Forest owners are replanting storm and bark-beetle clearings on slopes where planting crews are scarce and nobody should ride on the machine. They need a remote-controlled tracked forestry tractor with its own planter for container seedlings, so that one operator on foot can loosen, plant and firm each spot. Dealers buy it and equip it for one forest enterprise at a time. Outside the planting season it must work with that enterprise's own implements, front and rear.

It works in mud, brash and stones, among stumps, and is hosed down afterwards. People stand near it, so it must be stoppable from the tractor, the planter and the remote control.

Works cost should stay under €115,000, with at most €15,000 of dedicated tooling. The maker is a small forestry-machine builder with machining, welding, sheet-metal, tube and coating shops, and regional suppliers of castings, forgings, mouldings, gears, hydraulics and electronics.

| Target | Value |
|---|---|
| Volume | 20 a year |
| Engine | 55 kW |
| Mass with planter | 1,850 kg |
| Speed | at least 5 km/h |
| Trailer space | 4.0 m long, 2.55 m wide, 1.7 m high |
| Gap to pass outside the planting season | 1.35 m |
| Ground clearance, tractor | at least 240 mm |
| Mean ground pressure | at most 45 kPa |
| Uphill from spot to spot, no ballast | 15° |
| Winch, first rope layer | 10 kN |
| Front lift, at the balls | 7 kN |
| Hitches | ISO 730 category 1: 22 mm lower pins, 718 mm between balls, 460 mm mast |
| PTO, rear | 34.9 mm, six splines, 1,000 rpm |
| Seedlings carried | 50; plugs to 50 × 100 mm, 0.2 kg |
| Loosened spot | at least 170 mm wide, 90 mm deep |
| Planting hole | at least 100 mm deep, against 3 kN |
| Rate, 2 m spacing | 150 plants an hour |

---

## Two tonnes on a soft slope

I estimate 290 kg for each track unit, 894 kg for body and power pack, 107 kg for hitches and winch, and 481 kg for the planter. That makes 2,062 kg, or 20.2 kN, which is already over the limit, so I size for it. Four cases matter: the whole weight on one belt's edge, the planter raised uphill, a stump stopping the tiller as it moves sideways, and a rope pulling from high up.

## A planter that comes off

Building the planter into the chassis would save a headstock, but dealers need the hitch for other implements. It therefore hangs on a category 1 rear linkage, and a second linkage sits in front. The rear links are 500 mm long and close-coupled to keep the weight near the tracks. All arms are rigid, so implements need clevises and loose pins, and the PTO wants a short drive shaft.

## Two tools, one spot

The tiller and the planting beak must reach the same soil. Set one behind the other, they would make the tractor roll forward between tilling and planting, and belt slip in mud would move the hole off the patch. I set them side by side and slide about 440 kg of planter sideways instead. The move is 416 mm, which takes 1.7 s at 250 mm/s. The full stroke is 530 mm, so the beak can also be brought to the tractor's centre line.

Two chromed 60 mm bars, 210 mm apart, carry the overhang, estimated at 1.8 kNm. That is 8.6 kN a bar. With the guides at mid-bar, each bush puts 4.3 kN on the bar 520 mm from its end: 4,300 × 520 / 21,200 mm³ = 105 MPa. A 50 mm bar would see 182 MPa and bend twice as far.

The beak's two jaws open about 160 mm at their tips, which frees a 50 mm plug. Two paddles close the hole once the beak is up, and the jaws stay open until the tractor has driven clear of the shoot.

## Fifty tubes without a long tail

Fifty tubes at 76.2 mm pitch on a round plate would need about 1.30 m fore and aft. A chain round four corners needs 0.89 m. The round plate would take the length from 3.58 m to 3.99 m and hang more weight behind a machine that already tends to rear.

A 12B chain with a lug on every fourth link gives that pitch, and a quarter turn of its 16-tooth sprocket advances one tube. The tubes are aluminium, 65 × 3 mm and 245 g each. In steel all fifty would weigh 23 kg more.

## Tracks that spread

A fixed 1.6 m track won't pass the gap, and a fixed 1.2 m track is poor on cross slopes with the planter out to the right. Each track therefore slides 200 mm on two square beams.

With the whole weight at one belt's outer edge, 520 mm from the sleeve's wear pads, each beam takes 20.2 × 0.52 / 2 = 5.3 kNm if they share it evenly. An 80 × 10 mm tube has about 52,000 mm³, so it then sees 100 MPa. A 60 × 6 mm tube would see about 265 MPa, and a 2 g drop would take it past the yield of S355. With the planter on, though, the weight lies behind the right track's rear beam. Taking it alone, that beam would see 200 MPa, and yield in the same drop. How the track frame shares the load must be worked out before release, and the beams strengthened if need be.

The belts are 300 mm wide with 910 mm on the ground: 20.2 kN / 0.546 m² = 37 kPa. Belts of 230 mm would give 48 kPa.

## What the main movements need and get

Cylinders are rated at 160 bar unless noted.

- **Travel:** 15° uphill needs 5.2 kN plus about 2 kN of rolling drag. Two motors of 1,400 Nm on a 162 mm pitch radius give 17 kN.
- **Widening:** pushing a loaded track over soil needs about 8 kN, plus about 4 kN for friction in the beams' pads. The cylinder gives 20 kN out and 12 kN in, so the tracks are drawn in with the planter off, which needs about 9 kN.
- **Rear lift:** even if the planter swung rigidly with the links, it would need 4.7 kN × 1.1 m = 5.2 kNm. At the top of travel, where their 150 mm levers act at 120 mm, two 50 mm cylinders give 7.5 kNm.
- **Front lift:** the weakest point is the lowest, where the cylinder still lifts 8.2 kN at the balls. At 7 kN there it pulls 29 kN at the middle of the cross tube: 29 × 0.514 / 4 = 3.7 kNm, over 30,100 mm³, is 123 MPa.
- **Side shift:** 440 kg across a 15° slope plus bush friction need about 4 kN of its 12 kN. Against a stump it can push right with 20 kN, 420 mm behind the tiller's pivot. Whether the 30 mm pivot shaft, hanger and cross beam bear these 8.4 kNm isn't shown; they must be calculated, and the pressure limited or the pivot strengthened to suit.
- **Beak:** 804 mm² at 40 bar pushes with 3.2 kN.
- **Rotor:** 400 Nm gives 1.5 kN at the tines. At 300 rpm its 200 cm³ motor takes 60 of the work pump's 96 l/min.
- **Tiller lift:** the tiller needs about 0.5 kNm and has 3.2 kNm. It floats on a gauge wheel at work.
- **Carousel:** sliding friction needs about 4 Nm. The motor's 80 Nm leaves the rest for mud and twigs.
- **Paddles:** 430 Nm, at 50 bar, gives about 0.8 kN at the soil.

## A rope that could tip its own tractor

The rope leaves 1.44 m above ground. Without the planter, 10 kN sideways makes 14.4 kNm against 15.5 kN × 0.8 m = 12.4 kNm, and the tractor goes over. A safe outlet height for a margin of 1.5, 0.83 m sideways but at most 0.47 m straight ahead, lies within the front linkage, so I keep the height and limit the pull. The controller allows 3 kN. It allows 7 kN once a sensor sees the rope head pointing ahead and the planter answers on the bus with its own code, and 10 kN only from 25° uphill. Another implement's answer won't do: straight ahead, 7 kN makes 10.1 kNm, but the bare tractor would hold only 15.5 kN × 0.455 m = 7.1 kNm if it balanced at mid-belt, and it holds less with engine and winch ahead of that. Before the winch is released for use, each limit is set anew from the measured centre of gravity. The head's hollow spigot takes 2.1 kNm over 14,800 mm³, or 143 MPa.

## Twenty a year: plate, tube and bought units

A €6,000 casting pattern for 40 lower links would add €150 to each in the first year and use 40% of the tooling allowance. The links are therefore folded from 20 mm plate and ribbed at their cranks. The same reasoning makes nearly everything else laser-cut, folded, sawn or turned, then welded and powder-coated. This asks for flat blanks, simple bends, and bores machined before welding and held on mandrels.

S355 carries load, S235 and DC01 make tanks and panels, and 450 HB wear steel goes into tines, jaws, paddles and track sprockets. Pins are 42CrMo4 and bushes are bronze.

The engine, gearbox, pumps, travel drives, belts, cylinders, winch, valves and radio are bought. Each serves a larger market than 20 machines.

## Oil, signals and stopping across the hitch

Two 1,300 mm feed hoses in spiral wrap cross to a valve block on the planter, so only supply and return need coupling. One twisted CAN pair, ended in 120 ohm, links the controllers.

Two stop channels run through a button on the hood, a button on the planter and the radio receiver. They cross the hitch in their own cable, and a cap closes them when no implement is fitted. If either opens, two relays in series cut engine and valves, holding valves shut, and spring brakes close.

## Building it and getting at it

The welded chassis takes its widening cylinders and front linkage first. Valves, cooler and engine follow from above, and gearbox and pumps from behind. The rear linkage comes next, then the fuel tank and electrics. Track units slide in from the sides, their bronze pads are shimmed to the rolled tubes, and the belts go on last. Winch, hood, rope head and the last panels close the tractor, and the planter is built separately and pinned on.

With two bolts out, the hood swings up 36° on a locking gas spring. A latched door on the right opens to the fuel filler.

## Check against the brief

- **Volume:** met in the choice of processes; no piece depends on a long run.
- **Engine:** met, 55 kW.
- **Mass:** missed, about 2,060 kg against 1,850 kg; to be weighed. Will the buyer take the extra 212 kg, or should the frames be worked out anew in thinner, dearer high-strength steel? Its welds tire no later than those of S355, so their life and the weight saved must be worked out first.
- **Speed:** met, 6 km/h.
- **Trailer space:** met, 3.58 × 2.14 × 1.51 m, with the rope head ahead, front arms up and planter lowered.
- **Gap:** met, 1.20 m with the tracks in.
- **Clearance:** met, 270 mm under the travel motors, close beside the belts, and 306 mm under the front lift's lever.
- **Ground pressure:** met as a mean, 37 kPa; it is higher under the rear right.
- **15° uphill:** missed over stones, and to be tested on even ground. I expect it to rear at about 18°, so steeper ground needs front ballast or the rope. With 910 mm of belt on the ground, a 50 mm stone under the nose already adds 3.1°. Longer, heavier belts must carry the idlers farther back; how far has to be worked out from a tilt test and from the room that the cranks of the lowered rear links leave with the tracks in. With the planter on and neither ballast nor rope, the controller halts a climb safely short of the angle at which that test finds it rears, but not at 15° itself, where any stone would stop it.
- **Winch:** met at 10 kN on the first layer, but only from 25° uphill with the planter on; missed as an all-round pull. Does the buyer need it on the level, with a low outlet in place of the front linkage?
- **Front lift:** met, at least 8.2 kN. Without the planter behind, loads over 400 kg need rear ballast.
- **Hitches and PTO:** met in size, and in speed at 2,600 / 2.6 = 1,000 rpm, with the limits on pins and drive shaft named above; missed for implements with fixed pins. For these, catch hooks must replace the balls in all four arms. Their jaws, their latches and their welds to the short arm ends have to be worked out first, and they must fit the planter's clevises too, which are 37 mm wide inside.
- **Seedlings:** met, 50 in tubes of 59 mm bore.
- **Loosened spot:** met, 192 mm wide and 100 mm deep.
- **Hole:** met in depth, at least 120 mm before the beak opens. Its 3.2 kN leaves out friction; the push has to be measured, and the 40 bar raised if it is under 3 kN.
- **Rate:** to be tested. At rated speeds the movements add up to about 14 s a plant, before starts and stops.
- **Stopping:** met on tractor and planter by their buttons, and on the remote control by its stop key, which opens the receiver's stop relays.
- **Mud and hosing down:** not shown. Hubs are sealed and the control box is IP66, but the whole tractor and planter must pass a wash-down test.
- **Cost and tooling:** not costed. Cut and folded plate, sawn tube and bought drives serve them, but both must be priced before release.

One more trade-off remains: with the guides at mid-bar the planter hangs back by an estimated 1.6°. It plants with the carriage fully right, where the bars bend far less.

The model that follows has neither the longer belts nor the catch hooks, and must not be released without them. The buyer's answers on mass and winch are open too.

design.py (build123d, millimetres) builds the pieces and their assembly, and ends with product, the parts list, where each made piece names the folder of its shop programs. Its other words: bodies: what moves as one, the first standing still; joins: how the copies of a body hold; joints: a tree, each at 0 in the pose drawn; stops: copies that meet at the end of a range; loops: pins that close a linkage; couples: gears, screws, belts and cables; rolls: how it runs on the floor; cables: drawn only; order: each copy with the way it comes from, and how far; show: about six seconds of the product at work; along: threaded on before the wire is fixed; digs: goes into the ground; yearly: how many are made in a year; spec: the ratings, loads, sizes and flows of such a product; drives: what moves each axis; tools: tool points with their payload; unit: two parts of one bought reducer or screw; harnesses: wires and cables with their ends, holds and runs, cut to length. Part 1 of 8:

FILE: design.py
"""Radio-controlled forestry crawler, 55 kW, with a side-shifting planter for 50 container seedlings."""

from collections import namedtuple
from functools import cache
from math import acos, atan2, cos, degrees, dist, pi, radians, sin, tan

from build123d import *


# ======================================================================================================== sizes
# x runs forward, y to the left. Pairs are (x, z) in a side view, (y, z) in an end view and (x, y) in plan.
X, Y, Z = (1, 0, 0), (0, 1, 0), (0, 0, 1)
FRONT, REAR, LEFT, RIGHT, UP, DOWN = X, (-1, 0, 0), Y, (0, -1, 0), Z, (0, 0, -1)
SIDES = (-1, 1)  # right, left
THROUGH = 3000
CLEAR = {3: 3.4, 4: 4.5, 5: 5.5, 6: 6.6, 8: 9, 10: 11, 12: 13.5, 16: 17.5, 20: 22, 22: 22.5}
WELD_GAP, PIN_PLAY, END_PLAY, RING_PRESS, RING_PLAY, PIN_HEAD = 0.2, 0.25, 0.3, 0.014, 0.024, 6
BRIDGE_H, GAUGE_PAD_T, NIPPLE_D = 15, 12, 6


def polar(r, angle, centre=(0, 0)):
    return centre[0] + r * cos(radians(angle)), centre[1] + r * sin(radians(angle))


def ring(d, count, centre=(0, 0), start=0):
    return [polar(d / 2, start + 360 * k / count, centre) for k in range(count)]


def grid(us, vs):
    return [(u, v) for u in us for v in vs]


def both(half, middle=0):
    return middle - half, middle + half


# Pins, bushes and cylinders
Pin = namedtuple("Pin", "d grip thread flats")
BIG_PIN, SMALL_PIN = Pin(25, 45, 20, 27), Pin(16, 29, 12, 18)
LINK_PIN, TOP_PIN, HOOD_PIN = Pin(22, 57, 16, 24), Pin(19, 65, 16, 21), Pin(16, 58, 12, 18)  # the first two: ISO 730 category 1
BALL_W, BALL_BORE, BALL_Y, BALL_HOUSING, TOP_BALL_W, TOP_BALL_BORE = 35, 22.4, 359, 62, 44, 19.3  # ISO 730 category 1
Fork = namedtuple("Fork", "pin lug radius reach height")
BIG_FORK, SMALL_FORK = Fork(BIG_PIN, 20, 26, 60, 45), Fork(SMALL_PIN, 12, 16, 42, 35)
Bush = namedtuple("Bush", "bore outside length flange press")
PIVOT_BUSH, SHIFT_BUSH, BUSH_FLANGE = Bush(30.2, 36, 30, 44, 0.08), Bush(60.3, 68, 50, 76, 0.11), 3  # they run greased on chromed bar
Ram = namedtuple("Ram", "bore rod stroke closed fork")
RAM_WALL, RAM_CAP, RAM_PISTON, RAM_GLAND, PORT_HEIGHT = 5, 25, 15, 20, 22
WIDENING_RAM, TENSION_RAM = Ram(40, 25, 200, 614, None), Ram(40, 25, 100, 170, None)
REAR_RAM, FRONT_RAM = Ram(50, 30, 140, 356, BIG_FORK._replace(reach=82)), Ram(60, 30, 160, 356, BIG_FORK._replace(reach=72))
SHIFT_RAM, TILLER_RAM = Ram(40, 25, 530, 780, None), Ram(32, 18, 120, 256, SMALL_FORK)
DIBBLE_RAM, PACKER_RAM = Ram(32, 20, 450, 530, None), Ram(32, 18, 55, 385, SMALL_FORK)
JAW_RAM = Ram(25, 14, 12, 218, SMALL_FORK)  # its stroke ends as the jaws shut, so that they don't press on each other
Bearing = namedtuple("Bearing", "bore shoulder race d width")
WHEEL_BEARING, TRACK_BEARING, SEAL_W = Bearing(25, 30, 33.6, 52, 15), Bearing(30, 40, 44.6, 72, 19), 10  # 6205 and 6306
Hub = namedtuple("Hub", "bearing half sleeve_d sleeve_l")  # its seals run on hardened sleeves, which set the inner rings between the side plates

# Track units
TRACK_Y, BELT_W, BELT_T, LUG_H, HORN_H, BELT_LINKS, BELT_PITCH = 650, 300, 22, 23, 22, 48, 68
SPROCKET, SPROCKET_R, SPROCKET_TEETH, WHEEL_T = (620, 340), 155, 15, 20
CORD_DEPTH = SPROCKET_TEETH * BELT_PITCH / (2 * pi) - SPROCKET_R  # the belt has its pitch along its steel cords
IDLER_R, ROLLER_R, HUB_D, IDLER_HUB_D = 220, 65, 70, 90
IDLER = (-365, BELT_T + LUG_H + IDLER_R)
ROLLERS = [(5 + 180 * k, BELT_T + LUG_H + ROLLER_R) for k in range(4)]
TRACK_HALF, OUTER_T, INNER_T, TRACK_TOP, TRACK_BOTTOM = 97, 8, 15, 445, 75
TRACK_FACE, TRACK_BACK = TRACK_HALF + OUTER_T, TRACK_HALF + INNER_T
FORK_HALF, FORK_T, FORK_H, KEY_H, FORK_SINK, YOKE_X, YOKE_T = TRACK_HALF - 0.5, 10, 84, 60, 22.4, -135, 20
ROLLER_HUB, IDLER_HUB = Hub(TRACK_BEARING, TRACK_HALF, 35, 30), Hub(TRACK_BEARING, FORK_HALF - FORK_T, 35, 20)
SLACKENING = 80  # how far the idler goes in for a change of belt; the rest of the stroke takes up wear
ANCHOR_X = YOKE_X + YOKE_T + TENSION_RAM.closed + SLACKENING
ANCHOR_H, FORK_RAIL_W, FORK_RAIL_X = 100, 50, (-420, 185)
BEAM, BEAM_WALL, BEAM_CORNER, BEAM_Z, BEAM_LENGTH = 80, 10, 15, 376, 830  # hot-finished, EN 10210
FORK_RAIL_Z = (IDLER[1] - (ANCHOR_H + OUTER_T) / 2, BEAM_Z - (BEAM + OUTER_T) / 2)  # under the tensioner's anchor and under the rear beam
SLEEVE, SLEEVE_WALL, SLEEVE_MOUTH, SPROCKET_ROOM = 110, 6, 316, 30
LINER, LINER_T, SHIM_T, SHOE_SINK = (BEAM - 2 * BEAM_CORNER, 70), 6, 2.5, 1  # the slides' wear pads
LINER_EDGE, SHOE_SINK_D = 22, 2 * (1.12 * 6 + SHOE_SINK)  # from a pad's middle to its holes; the countersink
LINER_SCREWS, SHOE_SCREWS = grid(both(15), (LINER_EDGE,)), grid((0,), both(LINER_EDGE))
BEAM_X, WIDENING_X = {-1: (-10, 324), 1: (102, 436)}, {-1: 186, 1: 240}  # the track on the planter's side has the rearmost beam
MOTOR_PILOT, HUB_PILOT, MOTOR_BACK = 140, 150, 158
MOTOR_BOLTS, SPROCKET_BOLTS = ring(172, 6, start=30), ring(180, 6, start=30)
SKIRT_X, SKIRT_HALF, SKIRT_BOLTS, COVER_T = 205, 435, grid((-380, -140, 90, 215), (185,)), 3
BIG_SKIRT_BOLTS, TRACK_PLATE_BOLTS = grid((-260, 30, 320), (160,)), [(122, 312), (336, 361), (400, 424), (411, 255)]
IDLER_COVER_BOLTS, TENSIONER_COVER_BOLTS = [(-400, 190), (-275, 120), (-300, 318)], grid((-190, 0), (318, 424)) + [(63, 318)]
OUTER_COVER_BOLTS = TENSIONER_COVER_BOLTS + [(SKIRT_X + x, z) for x, z in SKIRT_BOLTS]

# Chassis and body
TUB_HALF, TUB_T, TUB_BOTTOM, NOSE_X, NOSE_T = 276, 8, 310, 940, 12
TUB_FACE, TUB_Y, BELLY_T, SIDE_BOSS = TUB_HALF + TUB_T, TUB_HALF + TUB_T / 2, 5, (-642, 674)
BELLY_TOP = TUB_BOTTOM + 5 + BELLY_T
TUBE_D, TUBE_WALL, TUBE_BEND, SILL_Y, SILL_Z, HOOP_Y, HOOP_Z = 40, 3, 100, 533, 618, 528, 1090
SILL_PATH = [(-700, 325), (-478, SILL_Y, TUBE_BEND), (707, SILL_Y, TUBE_BEND), (910, 330)]
DECK_T, DECK_Z, WALL_TOP, BODY_Y, WALL_T, PANEL_T = 3, 641, 1066, 520, 3, 2
RAKE, TAIL_CORNER, TAIL_EDGE, NOSE_CORNER, TANK_FRONT = 0.35, (-468, BODY_Y), (-590, 400), 700, 0
DOOR_POST_X, DOOR_POST_W, POST_T, HINGE_Z, HINGE_OUT, DOOR_GAP = 145, 40, 6, (725, 1008), 7, 4
DOOR_Z, DOOR_FRONT = (DECK_Z + DOOR_GAP, WALL_TOP), NOSE_CORNER - 28
LATCH, LATCH_SCREWS, LATCH_THROW = (-287, 860), grid(both(52), (0,)), 12
PANEL_X, PANEL_Z, POST_HOLE = (TANK_FRONT + 14, DOOR_FRONT - 15), (695, 1020), 12
DOOR_SCREWS, VENT_SCREWS = grid(PANEL_X[1:], PANEL_Z), grid(PANEL_X, PANEL_Z)
VENT_AT, VENT_FIELD, VENT_SLOTS, VENT_PITCH = (340, 738), (552, 158), 10, 54
HINGE_SCREWS = [(x, z + dz) for x, z in grid(both(9), HINGE_Z) for dz in both(15)]
CROSSBAR, CROSSBAR_AT, SHELF_T = 60, (-405, 985), 4
VALVE_Z = CROSSBAR_AT[1] + CROSSBAR / 2 + SHELF_T
COUPLER_LINES = grid(both(29), (48,))
VALVE_FACE, VALVE_SECTIONS = -455, [s * (45 + 42 * k) for s in SIDES for k in range(4)]
COUPLINGS, COUPLING_SCREWS = grid(VALVE_SECTIONS, (62, 106)), grid((-170, 0, 170), (20,))
VALVE_BOLTS, ISOLATOR = grid((-330,), both(135)), (-450, -110, 920)
ISOLATOR_SCREWS, ISOLATOR_STUDS, SOCKET_AT, SOCKET_SCREWS = grid(both(35), (0,)), grid((0,), both(15)), (-425, 0, VALVE_Z + 130), grid((0,), both(21))
SOCKET_ENDS = (-75, 25)  # the implement's end stands clear of the roof
CRANK_Z, FLYWHEEL_X, FAN_X, FAN_Z, PTO_X, PTO_Z, PUMP_AT = 680, 20, 680, 830, -468, 500, (-140, 0, 790)
SHIELD_X, SHIELD, SHIELD_BOLTS = PTO_X + 24, (285, 125, 130), ring(112, 4, (0, PTO_Z), 45)  # ISO 500 master shield: width, height and length
ENGINE_FEET, BRACKET_Z, MOUNT_H, FOOT_T = grid((130, 560), both(228)), 560, 40, 14
GEARBOX_FEET, CRADLE_Z = grid((-230,), both(85)), 408
CRADLE_BOLTS, MOUNTS = grid(both(97, GEARBOX_FEET[0][0]), both(110)), ((ENGINE_FEET, BRACKET_Z), (GEARBOX_FEET, CRADLE_Z))
BELL_BOLTS, PUMP_BOLTS = ring(381, 12, (0, CRANK_Z), 105), grid(both(73), (PUMP_AT[2],))  # SAE 4 housing, SAE B flange
COOLER_BOLTS, COOLER_DEPTH, SHROUD_L, STACK = grid(both(235), (600, 975)), 150, 75, (-105, 110)
SOOT_FILTER = (STACK[0], 1065)
PINION_R, PTO_RATIO, GEAR_X = 50, 2.6, (-125, -90)
BATTERY, BATTERY_SIZE = (205, 402), (278, 175, 190)  # EN 50342 size L3
BATTERY_PLAY, BATTERY_PAD = 0.6, 8  # the pads are squeezed from 10
POST_CLAMPS = (55, 22), (36, 16)  # plus and minus: reach and height
BATTERY_BOLTS, BATTERY_POSTS = grid(both(160, BATTERY[0]), BATTERY[1:]), grid(both(110), (-55,))
CLEANER, CLEANER_BOLTS = (520, 410), grid(both(50, 520), (410,))
FUEL_TANK, FUEL_SIZE, FUEL_NECK, FUEL_NECK_L, FUEL_TILT = (-90, -398), (400, 200, 320), (70, -4), 92, 55
SUCTION_PORT, LEAK_PORT, RETURN_PORT, FUEL_PORT, UNION_T, COCK_L = (-290, 750), (-300, 840), (335, 905), (160, 55), 20, 34
UNION_PITCH = 1.5  # ISO 9974-1 port, M20 x 1.5
PORT_BORE, PORT_SCREWS, PORT_OUTLINE = 38, grid(both(17.85), both(34.95)), (66, 96, 14)  # ISO 6162-1 flange, DN 38
PORT_PAD_T, PORT_FLANGE, SUCTION_COCK_L, FILTER_L = 15, 12, 55, 120
PIPE, SUCTION_DIP, RETURN_DIP, BAFFLE_X, OIL_DRAIN = (48.3, 3.2), 45, 55, -210, (-150, 440)  # inside the oil tank
ACCESS, ACCESS_D, ACCESS_BORE, ACCESS_BOLTS, GASKET_T = (-110, 400), 156, 110, ring(133, 6), 2
FUEL_BOLTS, OIL_NECK, NECK_D, NECK_H = grid(both(218, FUEL_TANK[0]), both(65, FUEL_TANK[1])), (-330, 395), 60, 70
ELECTRIC_Y, CONTROLLER, FUSE_BOX, UNIT_SCREWS = -310, (320, 960), (320, 755), grid(both(105), (0,))
DISPLAY, DISPLAY_Y, DISPLAY_SCREWS = (590, 882), -468, grid((0,), both(88))
WINCH, DRUM_R, DRUM_FLANGE, DRUM_W = (1050, 103, 690), 70, 148, 60  # narrow, and so placed that the rope runs within 2.5 degrees of its plane
WINCH_BOLTS, WINCH_HOSE_HOLE = grid(both(110, WINCH[1]), both(122, WINCH[2])), (-150, 540)

# Hood
RAIL, RAIL_WALL, RAIL_CORNER, CHEEK_T, CHEEK_X = 50, 5, 8, 4, -640
RAIL_PATH = [(-636, 1174), (380, 1306, 1500), (985, 1243, 150), (985, 990)]
ROOF_HALF, RAIL_FACE, SHELF_Z, HOOD_PIVOT = TUB_Y - RAIL / 2, TUB_Y + RAIL / 2, HOOP_Z + TUBE_D / 2, (-590, 1050)
HOOP_HALF = [(-590, 303), (-296, HOOP_Y, TUBE_BEND), (688, HOOP_Y, TUBE_BEND), (940.1, 306, TUBE_BEND)]
HOOP_PATH = HOOP_HALF + [(p[0], -p[1], *p[2:]) for p in reversed(HOOP_HALF)]
REAR_ROOF = [(-495, 1182), (-495, 1206), (-330, 1228), (120, 1240), (230, 1220), (450, 1212)]
FRONT_ROOF = [(450, 1205), (450, 1287), (660, 1287), (860, 1258), (962, 1190), (975, 1075)]
SHOULDER_X, SHOULDER_LOW, SHOULDER_HIGH = 183, (-540, 1106.2), (-RAIL_FACE - 0.1, 1277)
GRILLE, GRILLE_T, GRILLE_SCREWS, EYES = (560, 0), 1.5, grid((560,), both(232)), (320, 770)
TRAY_SCREWS, EXTINGUISHER, HOOD_BOLTS = grid((-90, 80), (-400,)), (40, 395), grid(both(225), (1030,))
WEB_RECESS, WEB_RECESS_AT = (270, 75), (465, 92)
GAS_SPRING, SPRING_Y, SPRING_LUG_H, SPRING_EYE, SPRING_ALONG, HOOD_OPEN = Ram(24, 14, 165, 233.5, None), 259, 35, 10, 442, 36
RAIL_SLOPE = degrees(atan2(RAIL_PATH[1][1] - RAIL_PATH[0][1], RAIL_PATH[1][0] - RAIL_PATH[0][0]))
SPRING_TOP = polar(RAIL / 2 + SPRING_LUG_H, RAIL_SLOPE - 90, polar(SPRING_ALONG, RAIL_SLOPE, RAIL_PATH[0]))
SPRING_FOOT = (CROSSBAR_AT[0] + CROSSBAR / 2 + SPRING_LUG_H, CROSSBAR_AT[1])
BOTTLE_SCREWS, TRANSMITTER, FIRST_AID = grid((EXTINGUISHER[0],), both(72, EXTINGUISHER[1])), (-240, -390), (-50, -400)
MAST_X, MAST_Z, MAST_H, MAST_D, SWIVEL_D, SWIVEL_BORE, HEAD_TURN = 1050, 1055, 175, 76, 60, 44, -75
HEAD_BACK = [(-32, 12), (-42, 85), (32, 225), (140, 280), (266, 130)]
MAST_SHELF_T, MAST_BEAM, MAST_BEAM_Z, GUSSET_Y, COLLAR_D, COLLAR_H, ANCHOR_Z = 15, 80, 890, 66, 85, 20, (860, 940)
GUSSET_FRONT, COLLAR_Z = MAST_X + 52, MAST_Z - MAST_SHELF_T - END_PLAY - COLLAR_H / 2
KEYWAY_W, KEYWAY_DEPTH, KEYWAY_END = 12.2, 4, MAST_Z + MAST_H - COLLAR_Z  # in the swivel, for the tip of the collar's screw
HEAD_HALF, SHEAVE, SHEAVE_R, ROPE_OUT, HOOK_Z = 22, (78, 152), 68, (230, 120), 830
ROPE_D, ROPE_SLOT, SADDLE_R, HEAD_SENSOR_X, HEAD_LEAD_Z = 6, 14, 21, 56, 950
SADDLE = (ROPE_OUT[0] - SADDLE_R, ROPE_OUT[1])

# Hitches, with the balls, pins, span and mast of ISO 730 category 1. The arms are rigid, for implements with clevises and loose pins;
# the rear hitch is close-coupled, with the PTO at the distance of category 1N (300 to 375).
REAR_PIVOT, LINK_LENGTH, LINK_ANGLE, REAR_LIFT = (-382, 580), 500, 201.5, (-7, 48)
FRONT_PIVOT, ARM_LENGTH, ARM_ANGLE, FRONT_LIFT = (995, 355), 405, 73, 96
LINK_T, ARM_ROOT_Y, SHAFT_D, ROCK_D, BOSS_L = 20, 268, 30, 60, 110
ROCK_TUBE_D, ROCK_WALL = 70, 15  # heavy, because the front lift's one cylinder pulls at its middle
ROCK_HALF, LINK_CRANK, ARM_CRANK, CRANK_BEND = TUB_HALF - BUSH_FLANGE - 0.5, (347, 429), (135, 240), 36
REAR_LEVER, FRONT_LEVER, LIFT_RAM_Y, LEVER_RIM = (150, 283), (110, 160), 195, 14  # lengths and angles
LINK_END, MAST_HEIGHT, MAST_PLATE_Y = polar(LINK_LENGTH, LINK_ANGLE, REAR_PIVOT), 460, (TOP_PIN.grip - 10) / 2
ARM_END = polar(ARM_LENGTH, ARM_ANGLE, FRONT_PIVOT)
TOP_LUG_H, TOP_END = 45, (-830, LINK_END[1] + MAST_HEIGHT)
TOP_ANCHOR, FRONT_ANCHOR = (CROSSBAR_AT[0] - CROSSBAR / 2 - TOP_LUG_H, CROSSBAR_AT[1]), (GUSSET_FRONT + 26, FRONT_PIVOT[1] + MAST_HEIGHT)
REAR_RAM_BASE = (BEAM_X[-1][0] + 35, BEAM_Z + SLEEVE / 2 + BIG_FORK.height)
FRONT_RAM_BASE = (BEAM_X[1][1] + SLEEVE / 2 + BIG_FORK.height, BEAM_Z)
REAR_RAM_TIP, FRONT_RAM_TIP = polar(*REAR_LEVER, REAR_PIVOT), polar(*FRONT_LEVER, FRONT_PIVOT)

# Planter: headstock and carriage
BAR_X, BAR_D, BAR_THREAD, SHIFT_Z = -940, 60, 20, 435  # the two bars carry the whole planter, which overhangs them
BARS = grid((BAR_X,), both(105, SHIFT_Z))
GUIDE_D, GUIDE_BORE, GUIDE_Y, CHEEK_Y, STOCK_T = 80, BAR_D + 4, (-230, 130), (-170, 115), 10
STOCK_REAR, STOCK_TOP, HANGER_FRONT = BAR_X - GUIDE_D / 2 - 13, BARS[1][1] + GUIDE_D / 2 + 13, BAR_X - BAR_D / 2 - 7
HITCH_BEAM, HITCH_BEAM_AT, HITCH_HALF = 60, (LINK_END[0], 295), 395
LUG_COLLAR = 15  # the hitch lugs go round their beam
CARRIAGE_Y, END_T, CROSS_BEAM, CROSS_Z = (-1200, 150), 12, 100, 690
BEAM_REAR, BEAM_TOP = BAR_X - CROSS_BEAM / 2, CROSS_Z + CROSS_BEAM / 2
OUTRIGGER, OUTRIGGER_Z, STAND_Y, STAND_BOTTOM, BRACE, BRACE_ANGLE = 40, 480, 757, 110, 30, 22
BRACE_Z, BRACE_LENGTH = 435, (STAND_Y - OUTRIGGER / 2 - CARRIAGE_Y[1] - END_T) / cos(radians(BRACE_ANGLE))
STAY_Y, STAY_FRONT, STAY_REAR, STAY_D, ROD_END = -1278, (-375, 1040), (-2085, 1015), 25, 40
STAY_ARM, STAY_GUSSET_Y = [(-900, 785), (-370, 1082), (-325, 1062), (-335, 1015), (-800, 665), (-900, 665)], -1159
TRAY_Y, PEDESTAL_Y, PEDESTAL_HALF, PEDESTAL_H, SECTION_PITCH, PEDESTAL_BOLTS = -985, -640, 150, 110, 48, grid((0,), both(100))
BOX_AT, BOX_SIZE, BOX_WALL, LID_H = (BEAM_REAR - 5, -1138, 542), (195, 295, 95), 3, 25
BOX_SCREWS, LID_SCREWS, BOARD_SCREWS = grid(both(40), both(58)), grid(both(84), both(134)), grid(both(65), both(35))
BOX_TOP_X = (-35, 52)  # beacon, stop button
BOARD_SIZE, BOARD_T, BOARD_Z, GLAND_X, BOX_FITTING_Z = (140, 80), 1.6, 14, (-54, -18, 18, 54), 52
BOX_GLANDS = grid(GLAND_X, (BOX_FITTING_Z,)) + [(-36, 78)]
BOARD_SOCKETS = {"J1": (21, -30), "J2": (-7, -30), "J3": (-40, -30), "J4": (50.5, -30), "J5": (-35, 30)}
LEG_D, LEG_WALL, LEG_Z, LEG_LENGTH, SOCKET_D, SOCKET_Z, SOCKET_H, LEG_PIN_Z, LEG_HOLE = 48.3, 3.2, 90, 710, 60, 135, 140, 255, 10.2
BAIL_D, BAIL_OUT, BAIL_REACH = 4, 2.2, 48
BAIL_HANG, BAIL_RISE = (degrees(acos((d + BAIL_D) / 2 / BAIL_REACH)) for d in (SOCKET_D, LEG_D))  # down onto the socket, and up against the leg
LEG_STEP, STEP_HOLE, STAND_LEG_D, STAND_LEG_LENGTH = 160, 11.5, 33.7, 400

# Planter: carousel, with a chain to ISO 606 12B
CHAIN_PITCH, CHAIN_TEETH, CHAIN_ROLLER, CHAIN_Z = 19.05, 16, 12, 1140
CUP_PITCH, CHAIN_R = 4 * CHAIN_PITCH, CHAIN_TEETH * CHAIN_PITCH / (2 * pi)
CUPS, CUP_D, CUP_WALL, CUP_H, CUP_Z, CUP_R, CUP_SCREW_Z = 50, 65, 3, 155, 1050, 97, 1166
SADDLE_FACE, SADDLE_T = CUP_R - CUP_D / 2 - CHAIN_R, 7
CORNER_X, CORNER_Y = 4 * CUP_PITCH, 7.5 * CUP_PITCH
CORNERS = [(CORNER_X, -CORNER_Y), (CORNER_X, CORNER_Y), (-CORNER_X, CORNER_Y), (-CORNER_X, -CORNER_Y)]  # the first is driven
SLIDE_Z, SLIDE_T, RIM_R, RIM_T, RIM_Z, RIM_SCREW_Z, RIM_TABS = 1047, 4, 137, 3, (985, 1055), (1000, 1028), (425, 22)
WINDOW_X, WINDOW_Y, GUSSET, FENCE_Z, COVER_Z = CORNER_X + 15, CORNER_Y + 15, 115, (1020, CHAIN_Z - 10), 1160
BEARER, BEARER_IN, CORNER_PAD_T, CHAIN_TAKE_UP = 40, 50, 8, 4  # the frame under the slide plate
CHAIN_RAIL_W, DROP_PLAY = 42, 3.5
BULKHEAD_BOLTS, FENCE_HOLE_Z = grid((*both(135), *both(278)), (1034,)), 1071
INDEX_BORE, INDEX_KEY = 25, (8, 15.8)  # DIN 6885 keyway: width, and reach from the axis
INDEX_PILOT, INDEX_BOLTS = 82.55, ring(106.4, 2, start=135)  # SAE A two-bolt flange
INDEX_Z, INDEX_L, INDEX_FLANGE, INDEX_PORT, INDEX_LEG_X = 1092, 137, 14, (54, -28), 51
DRIVE_HUB_D, DRIVE_HUB_L = 42, 40
DRIVE_COVER_Z, DRIVE_COVER_SCREWS = 1215, grid((-300, -420), (1108,))

# Planter: tower and dibble, about the dibble's axis
DIBBLE_AT, TOWER_HALF, TOWER_T, BULKHEAD_T = (-1410, -530), 147, 6, 8
BULKHEAD_X, CAROUSEL_X, CONDUIT_D, CONDUIT_Y = WINDOW_X - CORNER_X - CUP_R, DIBBLE_AT[0] - CORNER_X - CUP_R, 45, 235
STAY_SEATS = (CARRIAGE_Y[0] - END_T - SHELF_T, DIBBLE_AT[1] - CORNER_Y - RIM_R - RIM_T)
SPOUT, SPOUT_Z, DROP_D, DROP_Z, DIBBLE_DOWN = 90, (300, 730), 70, 508, 200  # the drop tube stays in the spout at full depth
DIBBLE_UP = DIBBLE_RAM.stroke - DIBBLE_DOWN
COLUMN_X, COLUMN_Y, COLUMN_Z, SLIDER_Z, SLIDER_D, YOKE_Z = 110, 85, (365, 990), (570, 730), 50, (595, 690)
ROD_HEAD, ROD_FLANGE, ROD_SCREWS = (30, 64, 50), 12, grid((0,), both(46))  # the dibble rod's port block
JAW_TOP, JAW_TIP, JAW_PIVOT, JAW_PIN, JAW_OPEN = (45, 47, 298), (18, 3.5, 30), (68, 325), (114, 330), 15
JAW_RAM_BASE, SPOUT_WALL = (JAW_PIN[0], YOKE_Z[0] - SMALL_FORK.height), 5
PACKER_PIVOT, PACKER_PIN, PACKER_RAM_BASE, PACKER_X, PACKER_RANGE = (50, 520), (164, 545), (55, 930), -148, (-7, 20)
PACKER_HUB, PACKER_HUB_D, PACKER_TUBE, PADDLE_X = 102, 45, (205, 230), (-168, 50)
PACKER_PLATE, PACKER_BOLTS = (111, 815, 1005), grid((*both(24), *both(74)), (992,)) + grid(both(24), (835,))
HUB_PIN = BIG_PIN._replace(grip=PACKER_HUB + 1 + 2 * BULKHEAD_T)
DIBBLE_BOLTS, YOKE_PLATE, TOWER_SHELF = grid((0,), both(36)), 10, 15
SENSOR_EDGE = 20  # how far from a tube's middle the sensor lets go of it; the carousel stops on that edge
DEPTH_RESERVE = 50  # the stroke that is left when the plug is deep enough, so that a hump or root does not stall the cycle
SENSOR, DEPTH_SENSOR = (SENSOR_EDGE - 3 * CUP_PITCH, 1085), (100, -134, YOKE_Z[0] + YOKE_PLATE / 2 - DIBBLE_DOWN + DEPTH_RESERVE)
SENSOR_BOX, SENSOR_BOX_SCREWS, SENSOR_PORTS = (275, 640), grid(both(56), (0,)), {"depth": -36, "tube": -12, "home": 12, "tiller": 36}
HOME_SENSOR, SENSOR_L, SENSOR_GAP, HOSE_HOLE = (31, -37), 72, 5, (48, 108)  # it sees the cylinder's flange, away from the jaws' hoses
TOWER_CHIN, TOWER_NECK = (175, 338), (BEAM_REAR - DIBBLE_AT[0] - 20, 600)
TOWER_BRACE_W, TOWER_BRACE_Z = 230, 724
SHELF_BOLTS = grid(both(32, COLUMN_X), (COLUMN_Z[0] - TOWER_SHELF / 2,))

# Planter: tiller
TILLER_PIVOT, ROTOR, ROTOR_R, TILLER_RANGE = (-1050, 200), (-1470, 170), 270, (-8, 10)
HANGER_Y, WEB_Y, HOOD_Y, TILLER_Z, TILLER_X = -1030, -1180, (-1080, -830), (75, 295), (-1757.5, -1010)
HOOD_PROFILE = [(-1752, 205), (-1752, 320), (-1700, 420), (-1520, 530), (-1365, 530), (-1225, 425), (-1185, 295)]
HOOD_T, HOOD_SIDE_T = 4, 6
HANGER_T, HANGER_JAW = 20, 25
PIVOT_LENGTH, LIFT_TUBE, LIFT_TUBE_AT = HANGER_Y - CARRIAGE_Y[0] - 2 * BUSH_FLANGE - 1, 60, (-1130, 200)
DISCS, DISC_R, DISC_T, DISC_PITCH, DISC_STAGGER = 3, 155, 8, 66, 28
TINE_W, TINE_T, TINE_FOOT, TINE_BEND, TINE_LAND, TINE_BEVEL, TINE_BOLTS = 60, 6, 60, 23, 1, 30, (100, 135)
TILLER_RAM_TIP, TILLER_RAM_BASE, TILLER_RAM_Y = (-1274, 505.5), (BEAM_REAR - SMALL_FORK.height, CROSS_Z + 20), -955
LOOM_HOLE, GAUGE_STEP = (-1025, 345), 25
HOOD_SCREWS = [(-1718, 345), (-1650, 430), (-1550, 491), (-1390, 512), (-1250, 421)]
HATCH_FOOT_SCREWS, HATCH_HANDLE, HANDLE_SCREWS = grid((-1690, -1550), (-1122,)), (-1395, 399), grid(both(38), (0,))
ROTOR_PILOT = 50
ROTOR_Y, DRUM_D, DRUM_L, ROTOR_BOLTS, TILLER_BOLTS = -1050, 140, 180, ring(80, 4), ring(160, 4, start=45)
WHEEL_D, WHEEL_W, WHEEL_WALL, WHEEL_HALF, BRACKET_T, BRACKET_Y = 360, 72, 5, 92.5, 10, -1232
WHEEL_AT, WHEEL_HUB = (-1860, -1030, WHEEL_D / 2), Hub(WHEEL_BEARING, WHEEL_HALF, 30, 26)
DISH, DISH_T, DISH_Z = [(HUB_D / 2 + 0.1, 0), (92, 0, 12), (132, 38, 12), (158, 38, 12), (WHEEL_D / 2 - WHEEL_WALL - 0.1, 23)], 2, 12
WHEEL_ARM_BOLTS = grid((-1850,), (118, 238))
GAUGE_HOLES = grid(WHEEL_AT[1:2], (WHEEL_AT[2], WHEEL_AT[2] + GAUGE_STEP))  # for tilling 100 or 125 deep
LEGS = [(-885, CARRIAGE_Y[0] - END_T - SOCKET_D / 2), (WHEEL_AT[0] - WHEEL_HALF - BRACKET_T - SOCKET_D / 2, -1210)]
NIPPLE_Z = {"rock tube": 110, "shift guide": -40, "slider": 0, "tiller pivot": 62, "packer hub": -20, "rope mast": 60,
            "sleeve": SLEEVE_MOUTH - LINER[1] / 2 + LINER_EDGE}  # along each housing

# Standard fasteners: across flats, head height, nut height, lock nut height, pitch
Thread = namedtuple("Thread", "flats head nut lock pitch")
METRIC = {5: Thread(8, 3.5, 4.7, 6.2, 0.8), 6: Thread(10, 4, 5.2, 7, 1), 8: Thread(13, 5.3, 6.8, 9.2, 1.25),
          10: Thread(16, 6.4, 8.4, 11.4, 1.5), 12: Thread(18, 7.5, 10.8, 14.4, 1.75), 16: Thread(24, 10, 14.8, 19.6, 2),
          20: Thread(30, 12.5, 18, 24, 2.5)}


# ======================================================================================================== sketches and features
def sketch_plane(axis, level=0):
    """The plane across an axis at a level, and the way in which levels rise."""
    if isinstance(axis, Plane):
        return axis.offset(level), axis.z_dir
    return {X: Plane.YZ.offset(level), Y: Plane.XZ.offset(-level), Z: Plane.XY.offset(level)}[axis], Vector(axis)


def path(points, closed=False):
    """Straight lines through (u, v); a third number rounds that corner."""
    spots, runs = [Vector(p[0], p[1]) for p in points], []
    for k, p in enumerate(points):
        if len(p) < 3 or not p[2]:
            runs.append([spots[k]])
            continue
        a, b = ((spots[j % len(spots)] - spots[k]).normalized() for j in (k - 1, k + 1))
        half = acos(a.dot(b)) / 2
        back, rise = p[2] / tan(half), p[2] / sin(half) - p[2]
        runs.append([spots[k] + a * back, spots[k] + (a + b).normalized() * rise, spots[k] + b * back])
    edges = []
    for run, following in zip(runs, runs[1:] + [runs[0] if closed else None]):
        if len(run) == 3:
            edges.append(Edge.make_three_point_arc(*run))
        if following and (following[0] - run[-1]).length > 1e-6:
            edges.append(Edge.make_line(run[-1], following[0]))
    return Wire(edges)


def wrap(*circles):
    """A taut loop round circles (u, v, radius), which are given anticlockwise."""
    pairs = list(zip(circles, circles[1:] + circles[:1]))
    normals = [degrees(atan2(b[1] - a[1], b[0] - a[0]) - acos((a[2] - b[2]) / dist(a[:2], b[:2]))) for a, b in pairs]
    edges = []
    for k, (a, b) in enumerate(pairs):
        turn = (normals[k] - normals[k - 1]) % 360
        edges.append(Edge.make_three_point_arc(*(polar(a[2], normals[k - 1] + turn * f, a) for f in (0, 0.5, 1))))
        edges.append(Edge.make_line(polar(a[2], normals[k], a), polar(b[2], normals[k], b)))
    return Wire(edges)


def stations(loop, count, first):
    """Even steps round a loop from a point on it: the place and the outward direction of each."""
    start = loop.param_at_point(first)
    steps = [(start + k / count) % 1 for k in range(count)]
    return [(loop.position_at(s), loop.tangent_at(s).cross(Vector(Z))) for s in steps]


def rect(u0, u1, v0, v1, r=0):
    return [(u0, v0, r), (u1, v0, r), (u1, v1, r), (u0, v1, r)]


def centred(w, h, r=0, at=(0, 0)):
    return rect(*both(w / 2, at[0]), *both(h / 2, at[1]), r)


def mirrored(half):
    """An outline from its half at positive u."""
    return half + [(-p[0], *p[1:]) for p in reversed(half)]


def hexagon(flats, at=(0, 0)):
    return ring(flats / cos(pi / 6), 6, at)


def pad(axis, outline, start, end, mode=Mode.ADD):
    """Extrudes an outline, or a tuple of outlines, between two levels of an axis."""
    plane, way = sketch_plane(axis, start)
    faces = [plane * Face(o if isinstance(o, Wire) else path(o, True)) for o in (outline if isinstance(outline, tuple) else (outline,))]
    extrude(faces, abs(end - start), dir=way * (1 if end > start else -1), mode=mode)


def cut(axis, outline, start=-THROUGH, end=THROUGH):
    pad(axis, outline, start, end, Mode.SUBTRACT)


def boss(axis, d, start, end, spots=((0, 0),), mode=Mode.ADD):
    pad(axis, tuple(Wire.make_circle(d / 2, Plane((*spot, 0))) for spot in spots), start, end, mode)


def drill(axis, d, spots=((0, 0),), start=-THROUGH, end=THROUGH):
    boss(axis, d, start, end, spots, Mode.SUBTRACT)


def turn(profile):
    """Revolves (radius, z) about Z."""
    revolve(Plane.XZ * Face(path(profile, True)), Axis.Z)


def facet_normal(facet):
    return sum(((a - facet[0]).cross(b - facet[0]) for a, b in zip(facet[1:], facet[2:])), Vector()).normalized()


def trimmed(facet, origin, inward):
    """The part of a facet on the inward side of a line."""
    kept = []
    for a, b in zip(facet, facet[1:] + facet[:1]):
        da, db = (a - origin).dot(inward), (b - origin).dot(inward)
        kept += [a] * (da >= 0) + ([a + (b - a) * (da / (da - db))] if da * db < 0 else [])
    return kept


def fold(t, radius, toward, *facets):
    """Folded sheet from the flat facets of one of its faces. The metal lies on the `toward` side of the first facet;
    each further facet begins with the edge along which it is bent from an earlier one, with that inner radius."""
    facets = [[Vector(p) for p in f] for f in facets]
    normals, flats, bends = [facet_normal(f) for f in facets], list(facets), []
    normals[0] *= 1 if normals[0].dot(Vector(toward)) > 0 else -1
    for j, (a, b, *_) in enumerate(facets[1:], 1):
        i = next(i for i in reversed(range(j)) if all(abs((p - facets[i][0]).dot(normals[i])) < 1e-4 for p in (a, b)))
        along = (b - a).normalized()
        reach = [sum(facets[k], Vector()) / len(facets[k]) - a for k in (i, j)]
        into_i, into_j = ((v - along * v.dot(along)).normalized() for v in reach)
        angle, inside = acos(-into_i.dot(into_j)), into_j.dot(normals[i]) > 0
        normals[j] *= 1 if (normals[j].dot(into_i) > 0) == inside else -1
        back = (radius + t * inside) * tan(angle / 2)
        flats[i], flats[j] = trimmed(flats[i], a + into_i * back, into_i), trimmed(flats[j], a + into_j * back, into_j)
        bends.append((i, j, a, along, into_i, into_j, back, angle, radius + t if inside else -radius))
    solids = [Solid.extrude(Face(Wire.make_polygon(f)), n * t) for f, n in zip(flats, normals)]
    for i, j, a, along, into_i, into_j, back, angle, centre in bends:
        spans = [[(p - a).dot(along) for p in flats[k] if abs((p - a).dot(into) - back) < 1e-5] for k, into in ((i, into_i), (j, into_j))]
        p, q = (a + into_i * back + along * s for s in (max(map(min, spans)), min(map(max, spans))))
        section = Face(Wire.make_polygon([p, q, q + normals[i] * t, p + normals[i] * t]))
        solids.append(Solid.revolve(section, degrees(angle), Axis(p + normals[i] * centre, into_j.cross(into_i))))
    add(solids)


def spatial(axis, point, level):
    """A sketch point at a level of its axis."""
    u, v = point[:2]
    return {X: (level, u, v), Y: (u, level, v), Z: (u, v, level)}[axis]


def facet(axis, points, level):
    return [spatial(axis, p, level) for p in points]


def strip(axis, section, start, end):
    """The facets of a sheet that has one section along an axis."""
    return [[spatial(axis, a, start), spatial(axis, a, end), spatial(axis, b, end), spatial(axis, b, start)] for a, b in zip(section, section[1:])]


def flange(a, b, way, height, relief=0, end_height=None):
    """The facet that stands on the edge from a to b, set in at both ends by a relief."""
    a, b, way = Vector(a), Vector(b), Vector(way)
    step = (b - a).normalized() * relief
    return [a + step, b - step, b - step + way * (end_height or height), a + step + way * height]


def round_tube(d, wall, start, end):
    boss(Z, d, start, end)
    drill(Z, d - 2 * wall)


def square_tube(size, wall, start, end, corner=None):
    corner = corner or 2 * wall
    pad(Z, centred(size, size, corner), start, end)
    cut(Z, centred(size - 2 * wall, size - 2 * wall, corner - wall))


def mitred_tube(d, wall, length, start, end):
    """Along Z, with both ends sloping up toward +X by an angle."""
    low, high = (d * tan(radians(angle)) for angle in (start, end))
    with BuildPart() as tube:
        round_tube(d, wall, -2 * d, length + 2 * d)
        cut(Y, [(-d, -low), (d, low), (d, -3 * d), (-d, -3 * d)])
        cut(Y, [(-d, length - high), (d, length + high), (d, length + 3 * d), (-d, length + 3 * d)])
    return tube.part


def bent_tube(points, outer, inner):
    line = path(points)
    sweep(Plane(line @ 0, x_dir=Z, z_dir=line % 0) * Face(outer, [inner]), line)


def tap_ends(d, depth, start, end):
    drill(Z, d, start=start, end=start + depth)
    drill(Z, d, start=end - depth, end=end)


def raked(point, z, side=1):
    """A point of the tail's plan, carried up its forward rake."""
    return point[0] + RAKE * (z - DECK_Z), side * point[1], z


def tail_plane(y, z):
    """On the outside of the tail's rear face, with its y running up the rake."""
    return Plane(raked((TAIL_EDGE[0], y), z), x_dir=RIGHT, z_dir=(-1, 0, RAKE))


def quarter_plane():
    """On the outside of the right tail corner, where the receiver hangs."""
    a, b, c = (Vector(raked(p, z, -1)) for p, z in ((TAIL_CORNER, 885), (TAIL_EDGE, 885), (TAIL_CORNER, WALL_TOP)))
    return Plane(a + (b - a) * 0.42, x_dir=a - b, z_dir=(a - b).cross(c - a))


def shoulder_plane(x, rise):
    """On the outside of the hood's right shoulder, `rise` up its slope."""
    low, high = Vector(x, *SHOULDER_LOW), Vector(x, *SHOULDER_HIGH)
    slope = (high - low).normalized()
    return Plane(low + slope * rise, x_dir=X, z_dir=Vector(X).cross(slope)).offset(PANEL_T)


COUPLER_SEAT, GAUGE_SEAT, RECEIVER_SEAT = tail_plane(-345, 905), tail_plane(355, 810), quarter_plane()
STOP_SEAT, KEY_SEAT = shoulder_plane(558, 178), shoulder_plane(274, 181)
COUPLER_SCREWS, GAUGE_SCREWS, RECEIVER_SCREWS, AERIAL = grid((0,), both(46)), grid((0,), both(127)), [(22, 20), (14, -20)], (-30, 132)


# ======================================================================================================== standard parts
@cache
def make_bolt(d, length):
    with BuildPart() as bolt:
        pad(Z, hexagon(METRIC[d].flats), 0, METRIC[d].head)
        boss(Z, d, -length, 0)
    return bolt.part


@cache
def make_cap_screw(d, length):
    with BuildPart() as screw:
        boss(Z, 1.5 * d + (d < 12), 0, d)
        boss(Z, d, -length, 0)
        cut(Z, hexagon(0.8 * d), d / 2, d)
    return screw.part


@cache
def make_button_screw(d, length):
    with BuildPart() as screw:
        turn([(0, -length), (d / 2, -length), (d / 2, 0), (0.875 * d, 0), (0.8 * d, 0.22 * d), (0.35 * d, 0.55 * d), (0, 0.55 * d)])
    return screw.part


@cache
def make_sunk_screw(d, length):
    with BuildPart() as screw:
        turn([(0, -length), (d / 2, -length), (d / 2, -0.62 * d), (1.12 * d, 0), (0, 0)])
    return screw.part


@cache
def make_lock_nut(d):
    with BuildPart() as nut:
        pad(Z, hexagon(METRIC[d].flats), 0, METRIC[d].nut)
        boss(Z, 0.9 * METRIC[d].flats, 0, METRIC[d].lock)
        drill(Z, d)
    return nut.part


@cache
def make_panel_nut(d):
    with BuildPart() as nut:
        pad(Z, hexagon(d + 6), 0, 5)
        drill(Z, d)
    return nut.part


@cache
def make_weld_nut(d):
    """DIN 929."""
    flats, height = {6: (10, 5), 8: (14, 6.5), 12: (19, 10)}[d]
    with BuildPart() as nut:
        pad(Z, hexagon(flats), 0, height)
        drill(Z, d)
    return nut.part


@cache
def make_hollow_screw():
    with BuildPart() as screw:
        add(make_bolt(10, 25))
        drill(Z, 4, end=0)
        drill(X, 3, [(0, -6)])
    return screw.part


@cache
def make_grease_nipple():
    """DIN 71412 A."""
    with BuildPart() as nipple:
        turn([(0, -6), (NIPPLE_D / 2, -6), (NIPPLE_D / 2, 3), (2.2, 6), (3.2, 7.5), (2, 10), (0, 10)])
        pad(Z, hexagon(7), 0, 3)
    return nipple.part


@cache
def make_inner_ring(bearing):
    with BuildPart() as race:
        round_tube(bearing.race, (bearing.race - bearing.bore) / 2, 0, bearing.width)
    return race.part


@cache
def make_outer_ring(bearing):
    with BuildPart() as race:
        round_tube(bearing.d, (bearing.d - bearing.race) / 2 - 0.05, 0, bearing.width)
    return race.part


@cache
def make_seal_sleeve(hub):
    with BuildPart() as sleeve:
        round_tube(hub.sleeve_d, (hub.sleeve_d - hub.bearing.bore) / 2, 0, hub.sleeve_l)
    return sleeve.part


@cache
def make_hub_seal(hub):
    """DIN 3760 AS; its lips are drawn as they lie on the sleeve."""
    lip, r = hub.sleeve_d / 2, hub.bearing.d / 2
    with BuildPart() as seal:
        turn([(r, 0), (r, SEAL_W), (lip, SEAL_W), (lip, SEAL_W - 1), (lip + 1.5, 6), (lip, 3), (lip + 1, 1.5), (lip + 4, 1.5), (lip + 4, SEAL_W - 3),
              (r - 3, SEAL_W - 3), (r - 3, 0)])
    return seal.part


# ======================================================================================================== pins, bushes, lugs and cylinders
def shouldered_pin(pin):
    """A headed pin about the middle of its grip, with a thread for a lock nut and two flats for an ISO 272 spanner."""
    r, m, half, size = (pin.d - PIN_PLAY) / 2, pin.thread / 2, pin.grip / 2, METRIC[pin.thread]
    shoulder, tip, root = half + END_PLAY, half + round(size.lock + 2), m - 0.75 * size.pitch
    relief, head = shoulder + 2 * size.pitch, pin.d / 2 + 4
    with BuildPart() as body:
        turn([(0, -half - PIN_HEAD), (head - 1, -half - PIN_HEAD), (head, 1 - half - PIN_HEAD), (head, -half), (r, -half), (r, shoulder - 0.8), (r - 0.8, shoulder),
              (root, shoulder), (root, relief), (m, relief), (m, tip - m + root), (root, tip), (0, tip)])
        cut(Z, tuple(centred(pin.d, 2 * head, 0, (x, 0)) for x in both((pin.flats - PIN_PLAY + pin.d) / 2)), end=-half)
    return body.part


@cache
def make_big_pin():
    return shouldered_pin(BIG_PIN)


@cache
def make_small_pin():
    return shouldered_pin(SMALL_PIN)


@cache
def make_link_pin():
    return shouldered_pin(LINK_PIN)


@cache
def make_top_pin():
    return shouldered_pin(TOP_PIN)


@cache
def make_hood_pin():
    return shouldered_pin(HOOD_PIN)


@cache
def make_packer_pin():
    return shouldered_pin(HUB_PIN)


def flanged_bush(size):
    """Its flange lies under z = 0."""
    bore, seat = size.bore / 2, (size.outside + size.press) / 2
    with BuildPart() as bush:
        turn([(bore + 0.5, -BUSH_FLANGE), (size.flange / 2, -BUSH_FLANGE), (size.flange / 2, 0), (seat, 0), (seat, size.length - 1.5),
              (seat - 0.6, size.length), (bore + 0.5, size.length), (bore, size.length - 0.5), (bore, 0.5 - BUSH_FLANGE)])
    return bush.part


@cache
def make_pivot_bush():
    return flanged_bush(PIVOT_BUSH)


@cache
def make_shift_bush():
    return flanged_bush(SHIFT_BUSH)


def seated_bore(seat, depth, through, half):
    """The inside of a housing that has a seat at each end, from its top to its bottom."""
    top = [(seat / 2 + 0.8, half), (seat / 2, half - 0.8), (seat / 2, half - depth), (through / 2, half - depth)]
    return top + [(r, -z) for r, z in reversed(top)]


def housing(d, length, seat, depth, through, greased=None):
    with BuildPart() as body:
        turn([(d / 2, -length / 2), (d / 2, length / 2), *seated_bore(seat, depth, through, length / 2)])
        if greased:
            drill(X, NIPPLE_D, [(0, NIPPLE_Z[greased])], start=0)
    return body.part


def lug(hole, height, radius, foot, t):
    """An eye about its hole, with its foot `height` below."""
    with BuildPart() as eye:
        pad(Y, [(-foot, -height), (foot, -height), (radius, radius, 0.9 * radius), (-radius, radius, 0.9 * radius)], -t / 2, t / 2)
        drill(Y, hole)
    return eye.part


@cache
def make_big_lug():
    return lug(BIG_PIN.d, BIG_FORK.height, 27, 43, BIG_FORK.lug)


@cache
def make_small_lug():
    return lug(SMALL_PIN.d, SMALL_FORK.height, 17, 20, SMALL_FORK.lug)


@cache
def make_barrel(ram):
    """A cylinder's barrel along Z from its base pin or base face, with its twin port block toward +X; the front lift's, under the sump, is at its side."""
    base, d = ram.fork.reach - 10 if ram.fork else 0, ram.bore + 2 * RAM_WALL
    gland = base + RAM_CAP + RAM_PISTON + ram.stroke
    with BuildPart() as barrel:
        boss(Z, d, base + (5 if ram.fork else 0), gland + RAM_GLAND)
        drill(Z, ram.bore, start=base + RAM_CAP, end=gland)
        drill(Z, ram.rod + 0.1, start=gland)
        if ram.fork:
            clevis(ram.fork, 1)
        if ram is DIBBLE_RAM:
            pad(Z, rect(-24, 40, -48, 48, 8), gland, gland + RAM_GLAND)
            drill(Z, ram.rod + 0.1, start=gland)
            drill(Z, CLEAR[8], DIBBLE_BOLTS)
        else:
            pad(Y if ram is FRONT_RAM else X, centred(24, 50, 3, (0, base + RAM_CAP + 20)), ram.bore / 2 + 1, d / 2 + PORT_HEIGHT)
            if not ram.fork:
                drill(Z, 12, start=0, end=RAM_CAP - 3)
    return barrel.part

@cache
def make_rod(ram):
    """A cylinder's rod and piston, down Z from its pin or its tapped end.
    The dibble's rod stands still: it has a flange, and a port block that feeds both sides of the piston through two drillings."""
    piston = (ram.fork.reach - 10 if ram.fork else 0) + RAM_CAP - ram.closed
    with BuildPart() as rod:
        boss(Z, ram.rod, piston, 5 - ram.fork.reach if ram.fork else 0)
        boss(Z, ram.bore - 0.1, piston, piston + RAM_PISTON)
        if ram.fork:
            clevis(ram.fork, -1)
        elif ram is DIBBLE_RAM:
            pad(Z, centred(ROD_HEAD[0], 114, 6), -ROD_FLANGE, 0)
            pad(Z, centred(*ROD_HEAD[:2], 6), 0, ROD_HEAD[2])
            drill(Z, 10, ROD_SCREWS)
        else:
            drill(Z, 12, start=-26, end=0)
    return rod.part


def clevis(fork, way):
    r, half = fork.radius, fork.pin.grip / 2
    pad(Y, [(-r, -way * r, r), (r, -way * r, r), (r, way * fork.reach, 4), (-r, way * fork.reach, 4)], -half, half)
    cut(Y, centred(4 * r, 2 * fork.reach - 18), *both(fork.lug / 2 + 0.5))
    drill(Y, fork.pin.d)


# ======================================================================================================== track units
def belt_loop(grow=0):
    return wrap((*SPROCKET, SPROCKET_R + grow), (*IDLER, IDLER_R + grow), (*ROLLERS[-1], ROLLER_R + grow))


@cache
def make_rubber_track():
    """Staggered tread bars outside, two rows of guide horns inside, and a window for each sprocket tooth."""
    edge = BELT_W / 2
    places = stations(belt_loop(CORD_DEPTH), 2 * BELT_LINKS, polar(SPROCKET_R + CORD_DEPTH, 0, SPROCKET))
    seats = [Plane((p.X, 0, p.Y), x_dir=Y, z_dir=(out.X, 0, out.Y)).offset(-CORD_DEPTH) for p, out in places]
    bar = [(18, -8), (48, -19), (edge, -9), (edge, 11), (55, 9), (18, 14)]
    bars = [Solid.extrude(Plane.XY.offset(BELT_T - 4) * Face(path([(s * u, v) for u, v in bar], True)), (0, 0, LUG_H + 4)) for s in SIDES]
    horns = [Solid.extrude(Plane.YZ.offset(s * 13) * Face(path(mirrored([(16, 3), (7, -HORN_H)]), True)), (s * 20, 0, 0)) for s in SIDES]
    window = Solid.extrude(Plane.XY.offset(-6) * Face(path(centred(24, 0.55 * BELT_PITCH), True)), (0, 0, BELT_T + 8))
    with BuildPart() as belt:
        pad(Y, belt_loop(BELT_T), -edge, edge)
        cut(Y, belt_loop())
        add([seat * window for seat in seats[::2]], mode=Mode.SUBTRACT)
        add([seat * bars[k % 2] for k, seat in enumerate(seats)] + [seat * horn for seat in seats[1::2] for horn in horns])
        cut(Z, centred(THROUGH, THROUGH), -LUG_H, 0)  # the bars flatten on the ground
    return belt.part


def track_plate(nose, t):
    """A side of the track frame, with the slot in which the idler's fork slides."""
    low, high = both(KEY_H / 2 + 0.4, IDLER[1])
    slot_end = YOKE_X + YOKE_T + SLACKENING + 2
    pad(Y, [(-330, TRACK_BOTTOM, 20), *nose, (-300, TRACK_TOP, 30), (-440, 330, 20), (-440, high), (slot_end, high), (slot_end, low),
            (-440, low), (-440, 160, 20)], *both(t / 2))
    drill(Y, CLEAR[12], ROLLERS)
    drill(Y, 8, IDLER_COVER_BOLTS)


@cache
def make_outer_track_plate():
    with BuildPart() as plate:
        track_plate([(580, TRACK_BOTTOM, 20), (645, 160, 20), (645, 195, 10), (545, 215, 100), (470, 330, 130), (520, TRACK_TOP, 8)], OUTER_T)
        drill(Y, 8, OUTER_COVER_BOLTS + TRACK_PLATE_BOLTS)
        drill(Y, 16, [(SKIRT_X + x, z) for x, z in BIG_SKIRT_BOLTS])
    return plate.part


def inner_track_plate(side):
    """Thick, because the final drive hangs on it alone."""
    with BuildPart() as plate:
        track_plate([(580, TRACK_BOTTOM, 20), (745, 285, 80), (720, 455, 90), (480, TRACK_TOP)], INNER_T)
        drill(Y, MOTOR_PILOT + 0.5, [SPROCKET])
        drill(Y, 50, [(ANCHOR_X - RAM_CAP - 20, IDLER[1])])
        drill(Y, CLEAR[12], [(SPROCKET[0] + x, SPROCKET[1] + z) for x, z in MOTOR_BOLTS] + [(WIDENING_X[side], BEAM_Z)])
        cut(Y, tuple(centred(BEAM + WELD_GAP, BEAM + WELD_GAP, BEAM_CORNER, (x, BEAM_Z)) for x in BEAM_X[side]))
    return plate.part


def make_right_track_plate():
    return inner_track_plate(-1)


def make_left_track_plate():
    return inner_track_plate(1)


@cache
def make_track_top():
    with BuildPart() as plate:
        pad(Z, rect(-110, 430, *both(TRACK_HALF)), -4, 0)
        cut(Z, rect(153, 273, -80, 80, 20))  # hand hole for the widening rod's bolt
    return plate.part


@cache
def make_roller_saddle():
    """Inside a track plate; the machine's weight rests on the rollers' sleeves through its notches, not on their bolts."""
    (first, z), (last, _) = ROLLERS[0], ROLLERS[-1]
    with BuildPart() as rail:
        pad(Y, rect(first - 45, last + 45, z, z + 38), *both(OUTER_T / 2))
        drill(Y, ROLLER_HUB.sleeve_d + WELD_GAP, ROLLERS)
    return rail.part


def sliding_beam(start):
    holes = [(0, BEAM_LENGTH - LINER[1] / 2 + v) for _, v in SHOE_SCREWS]
    with BuildPart() as beam:
        square_tube(BEAM, BEAM_WALL, start, BEAM_LENGTH, BEAM_CORNER)
        drill(X, 6, holes)
        drill(Y, 6, holes)
    return beam.part


@cache
def make_sliding_beam():
    return sliding_beam(0)


def make_short_beam():
    """The foremost beam ends beside its track's sprocket."""
    return sliding_beam(TRACK_HALF + SPROCKET_ROOM)
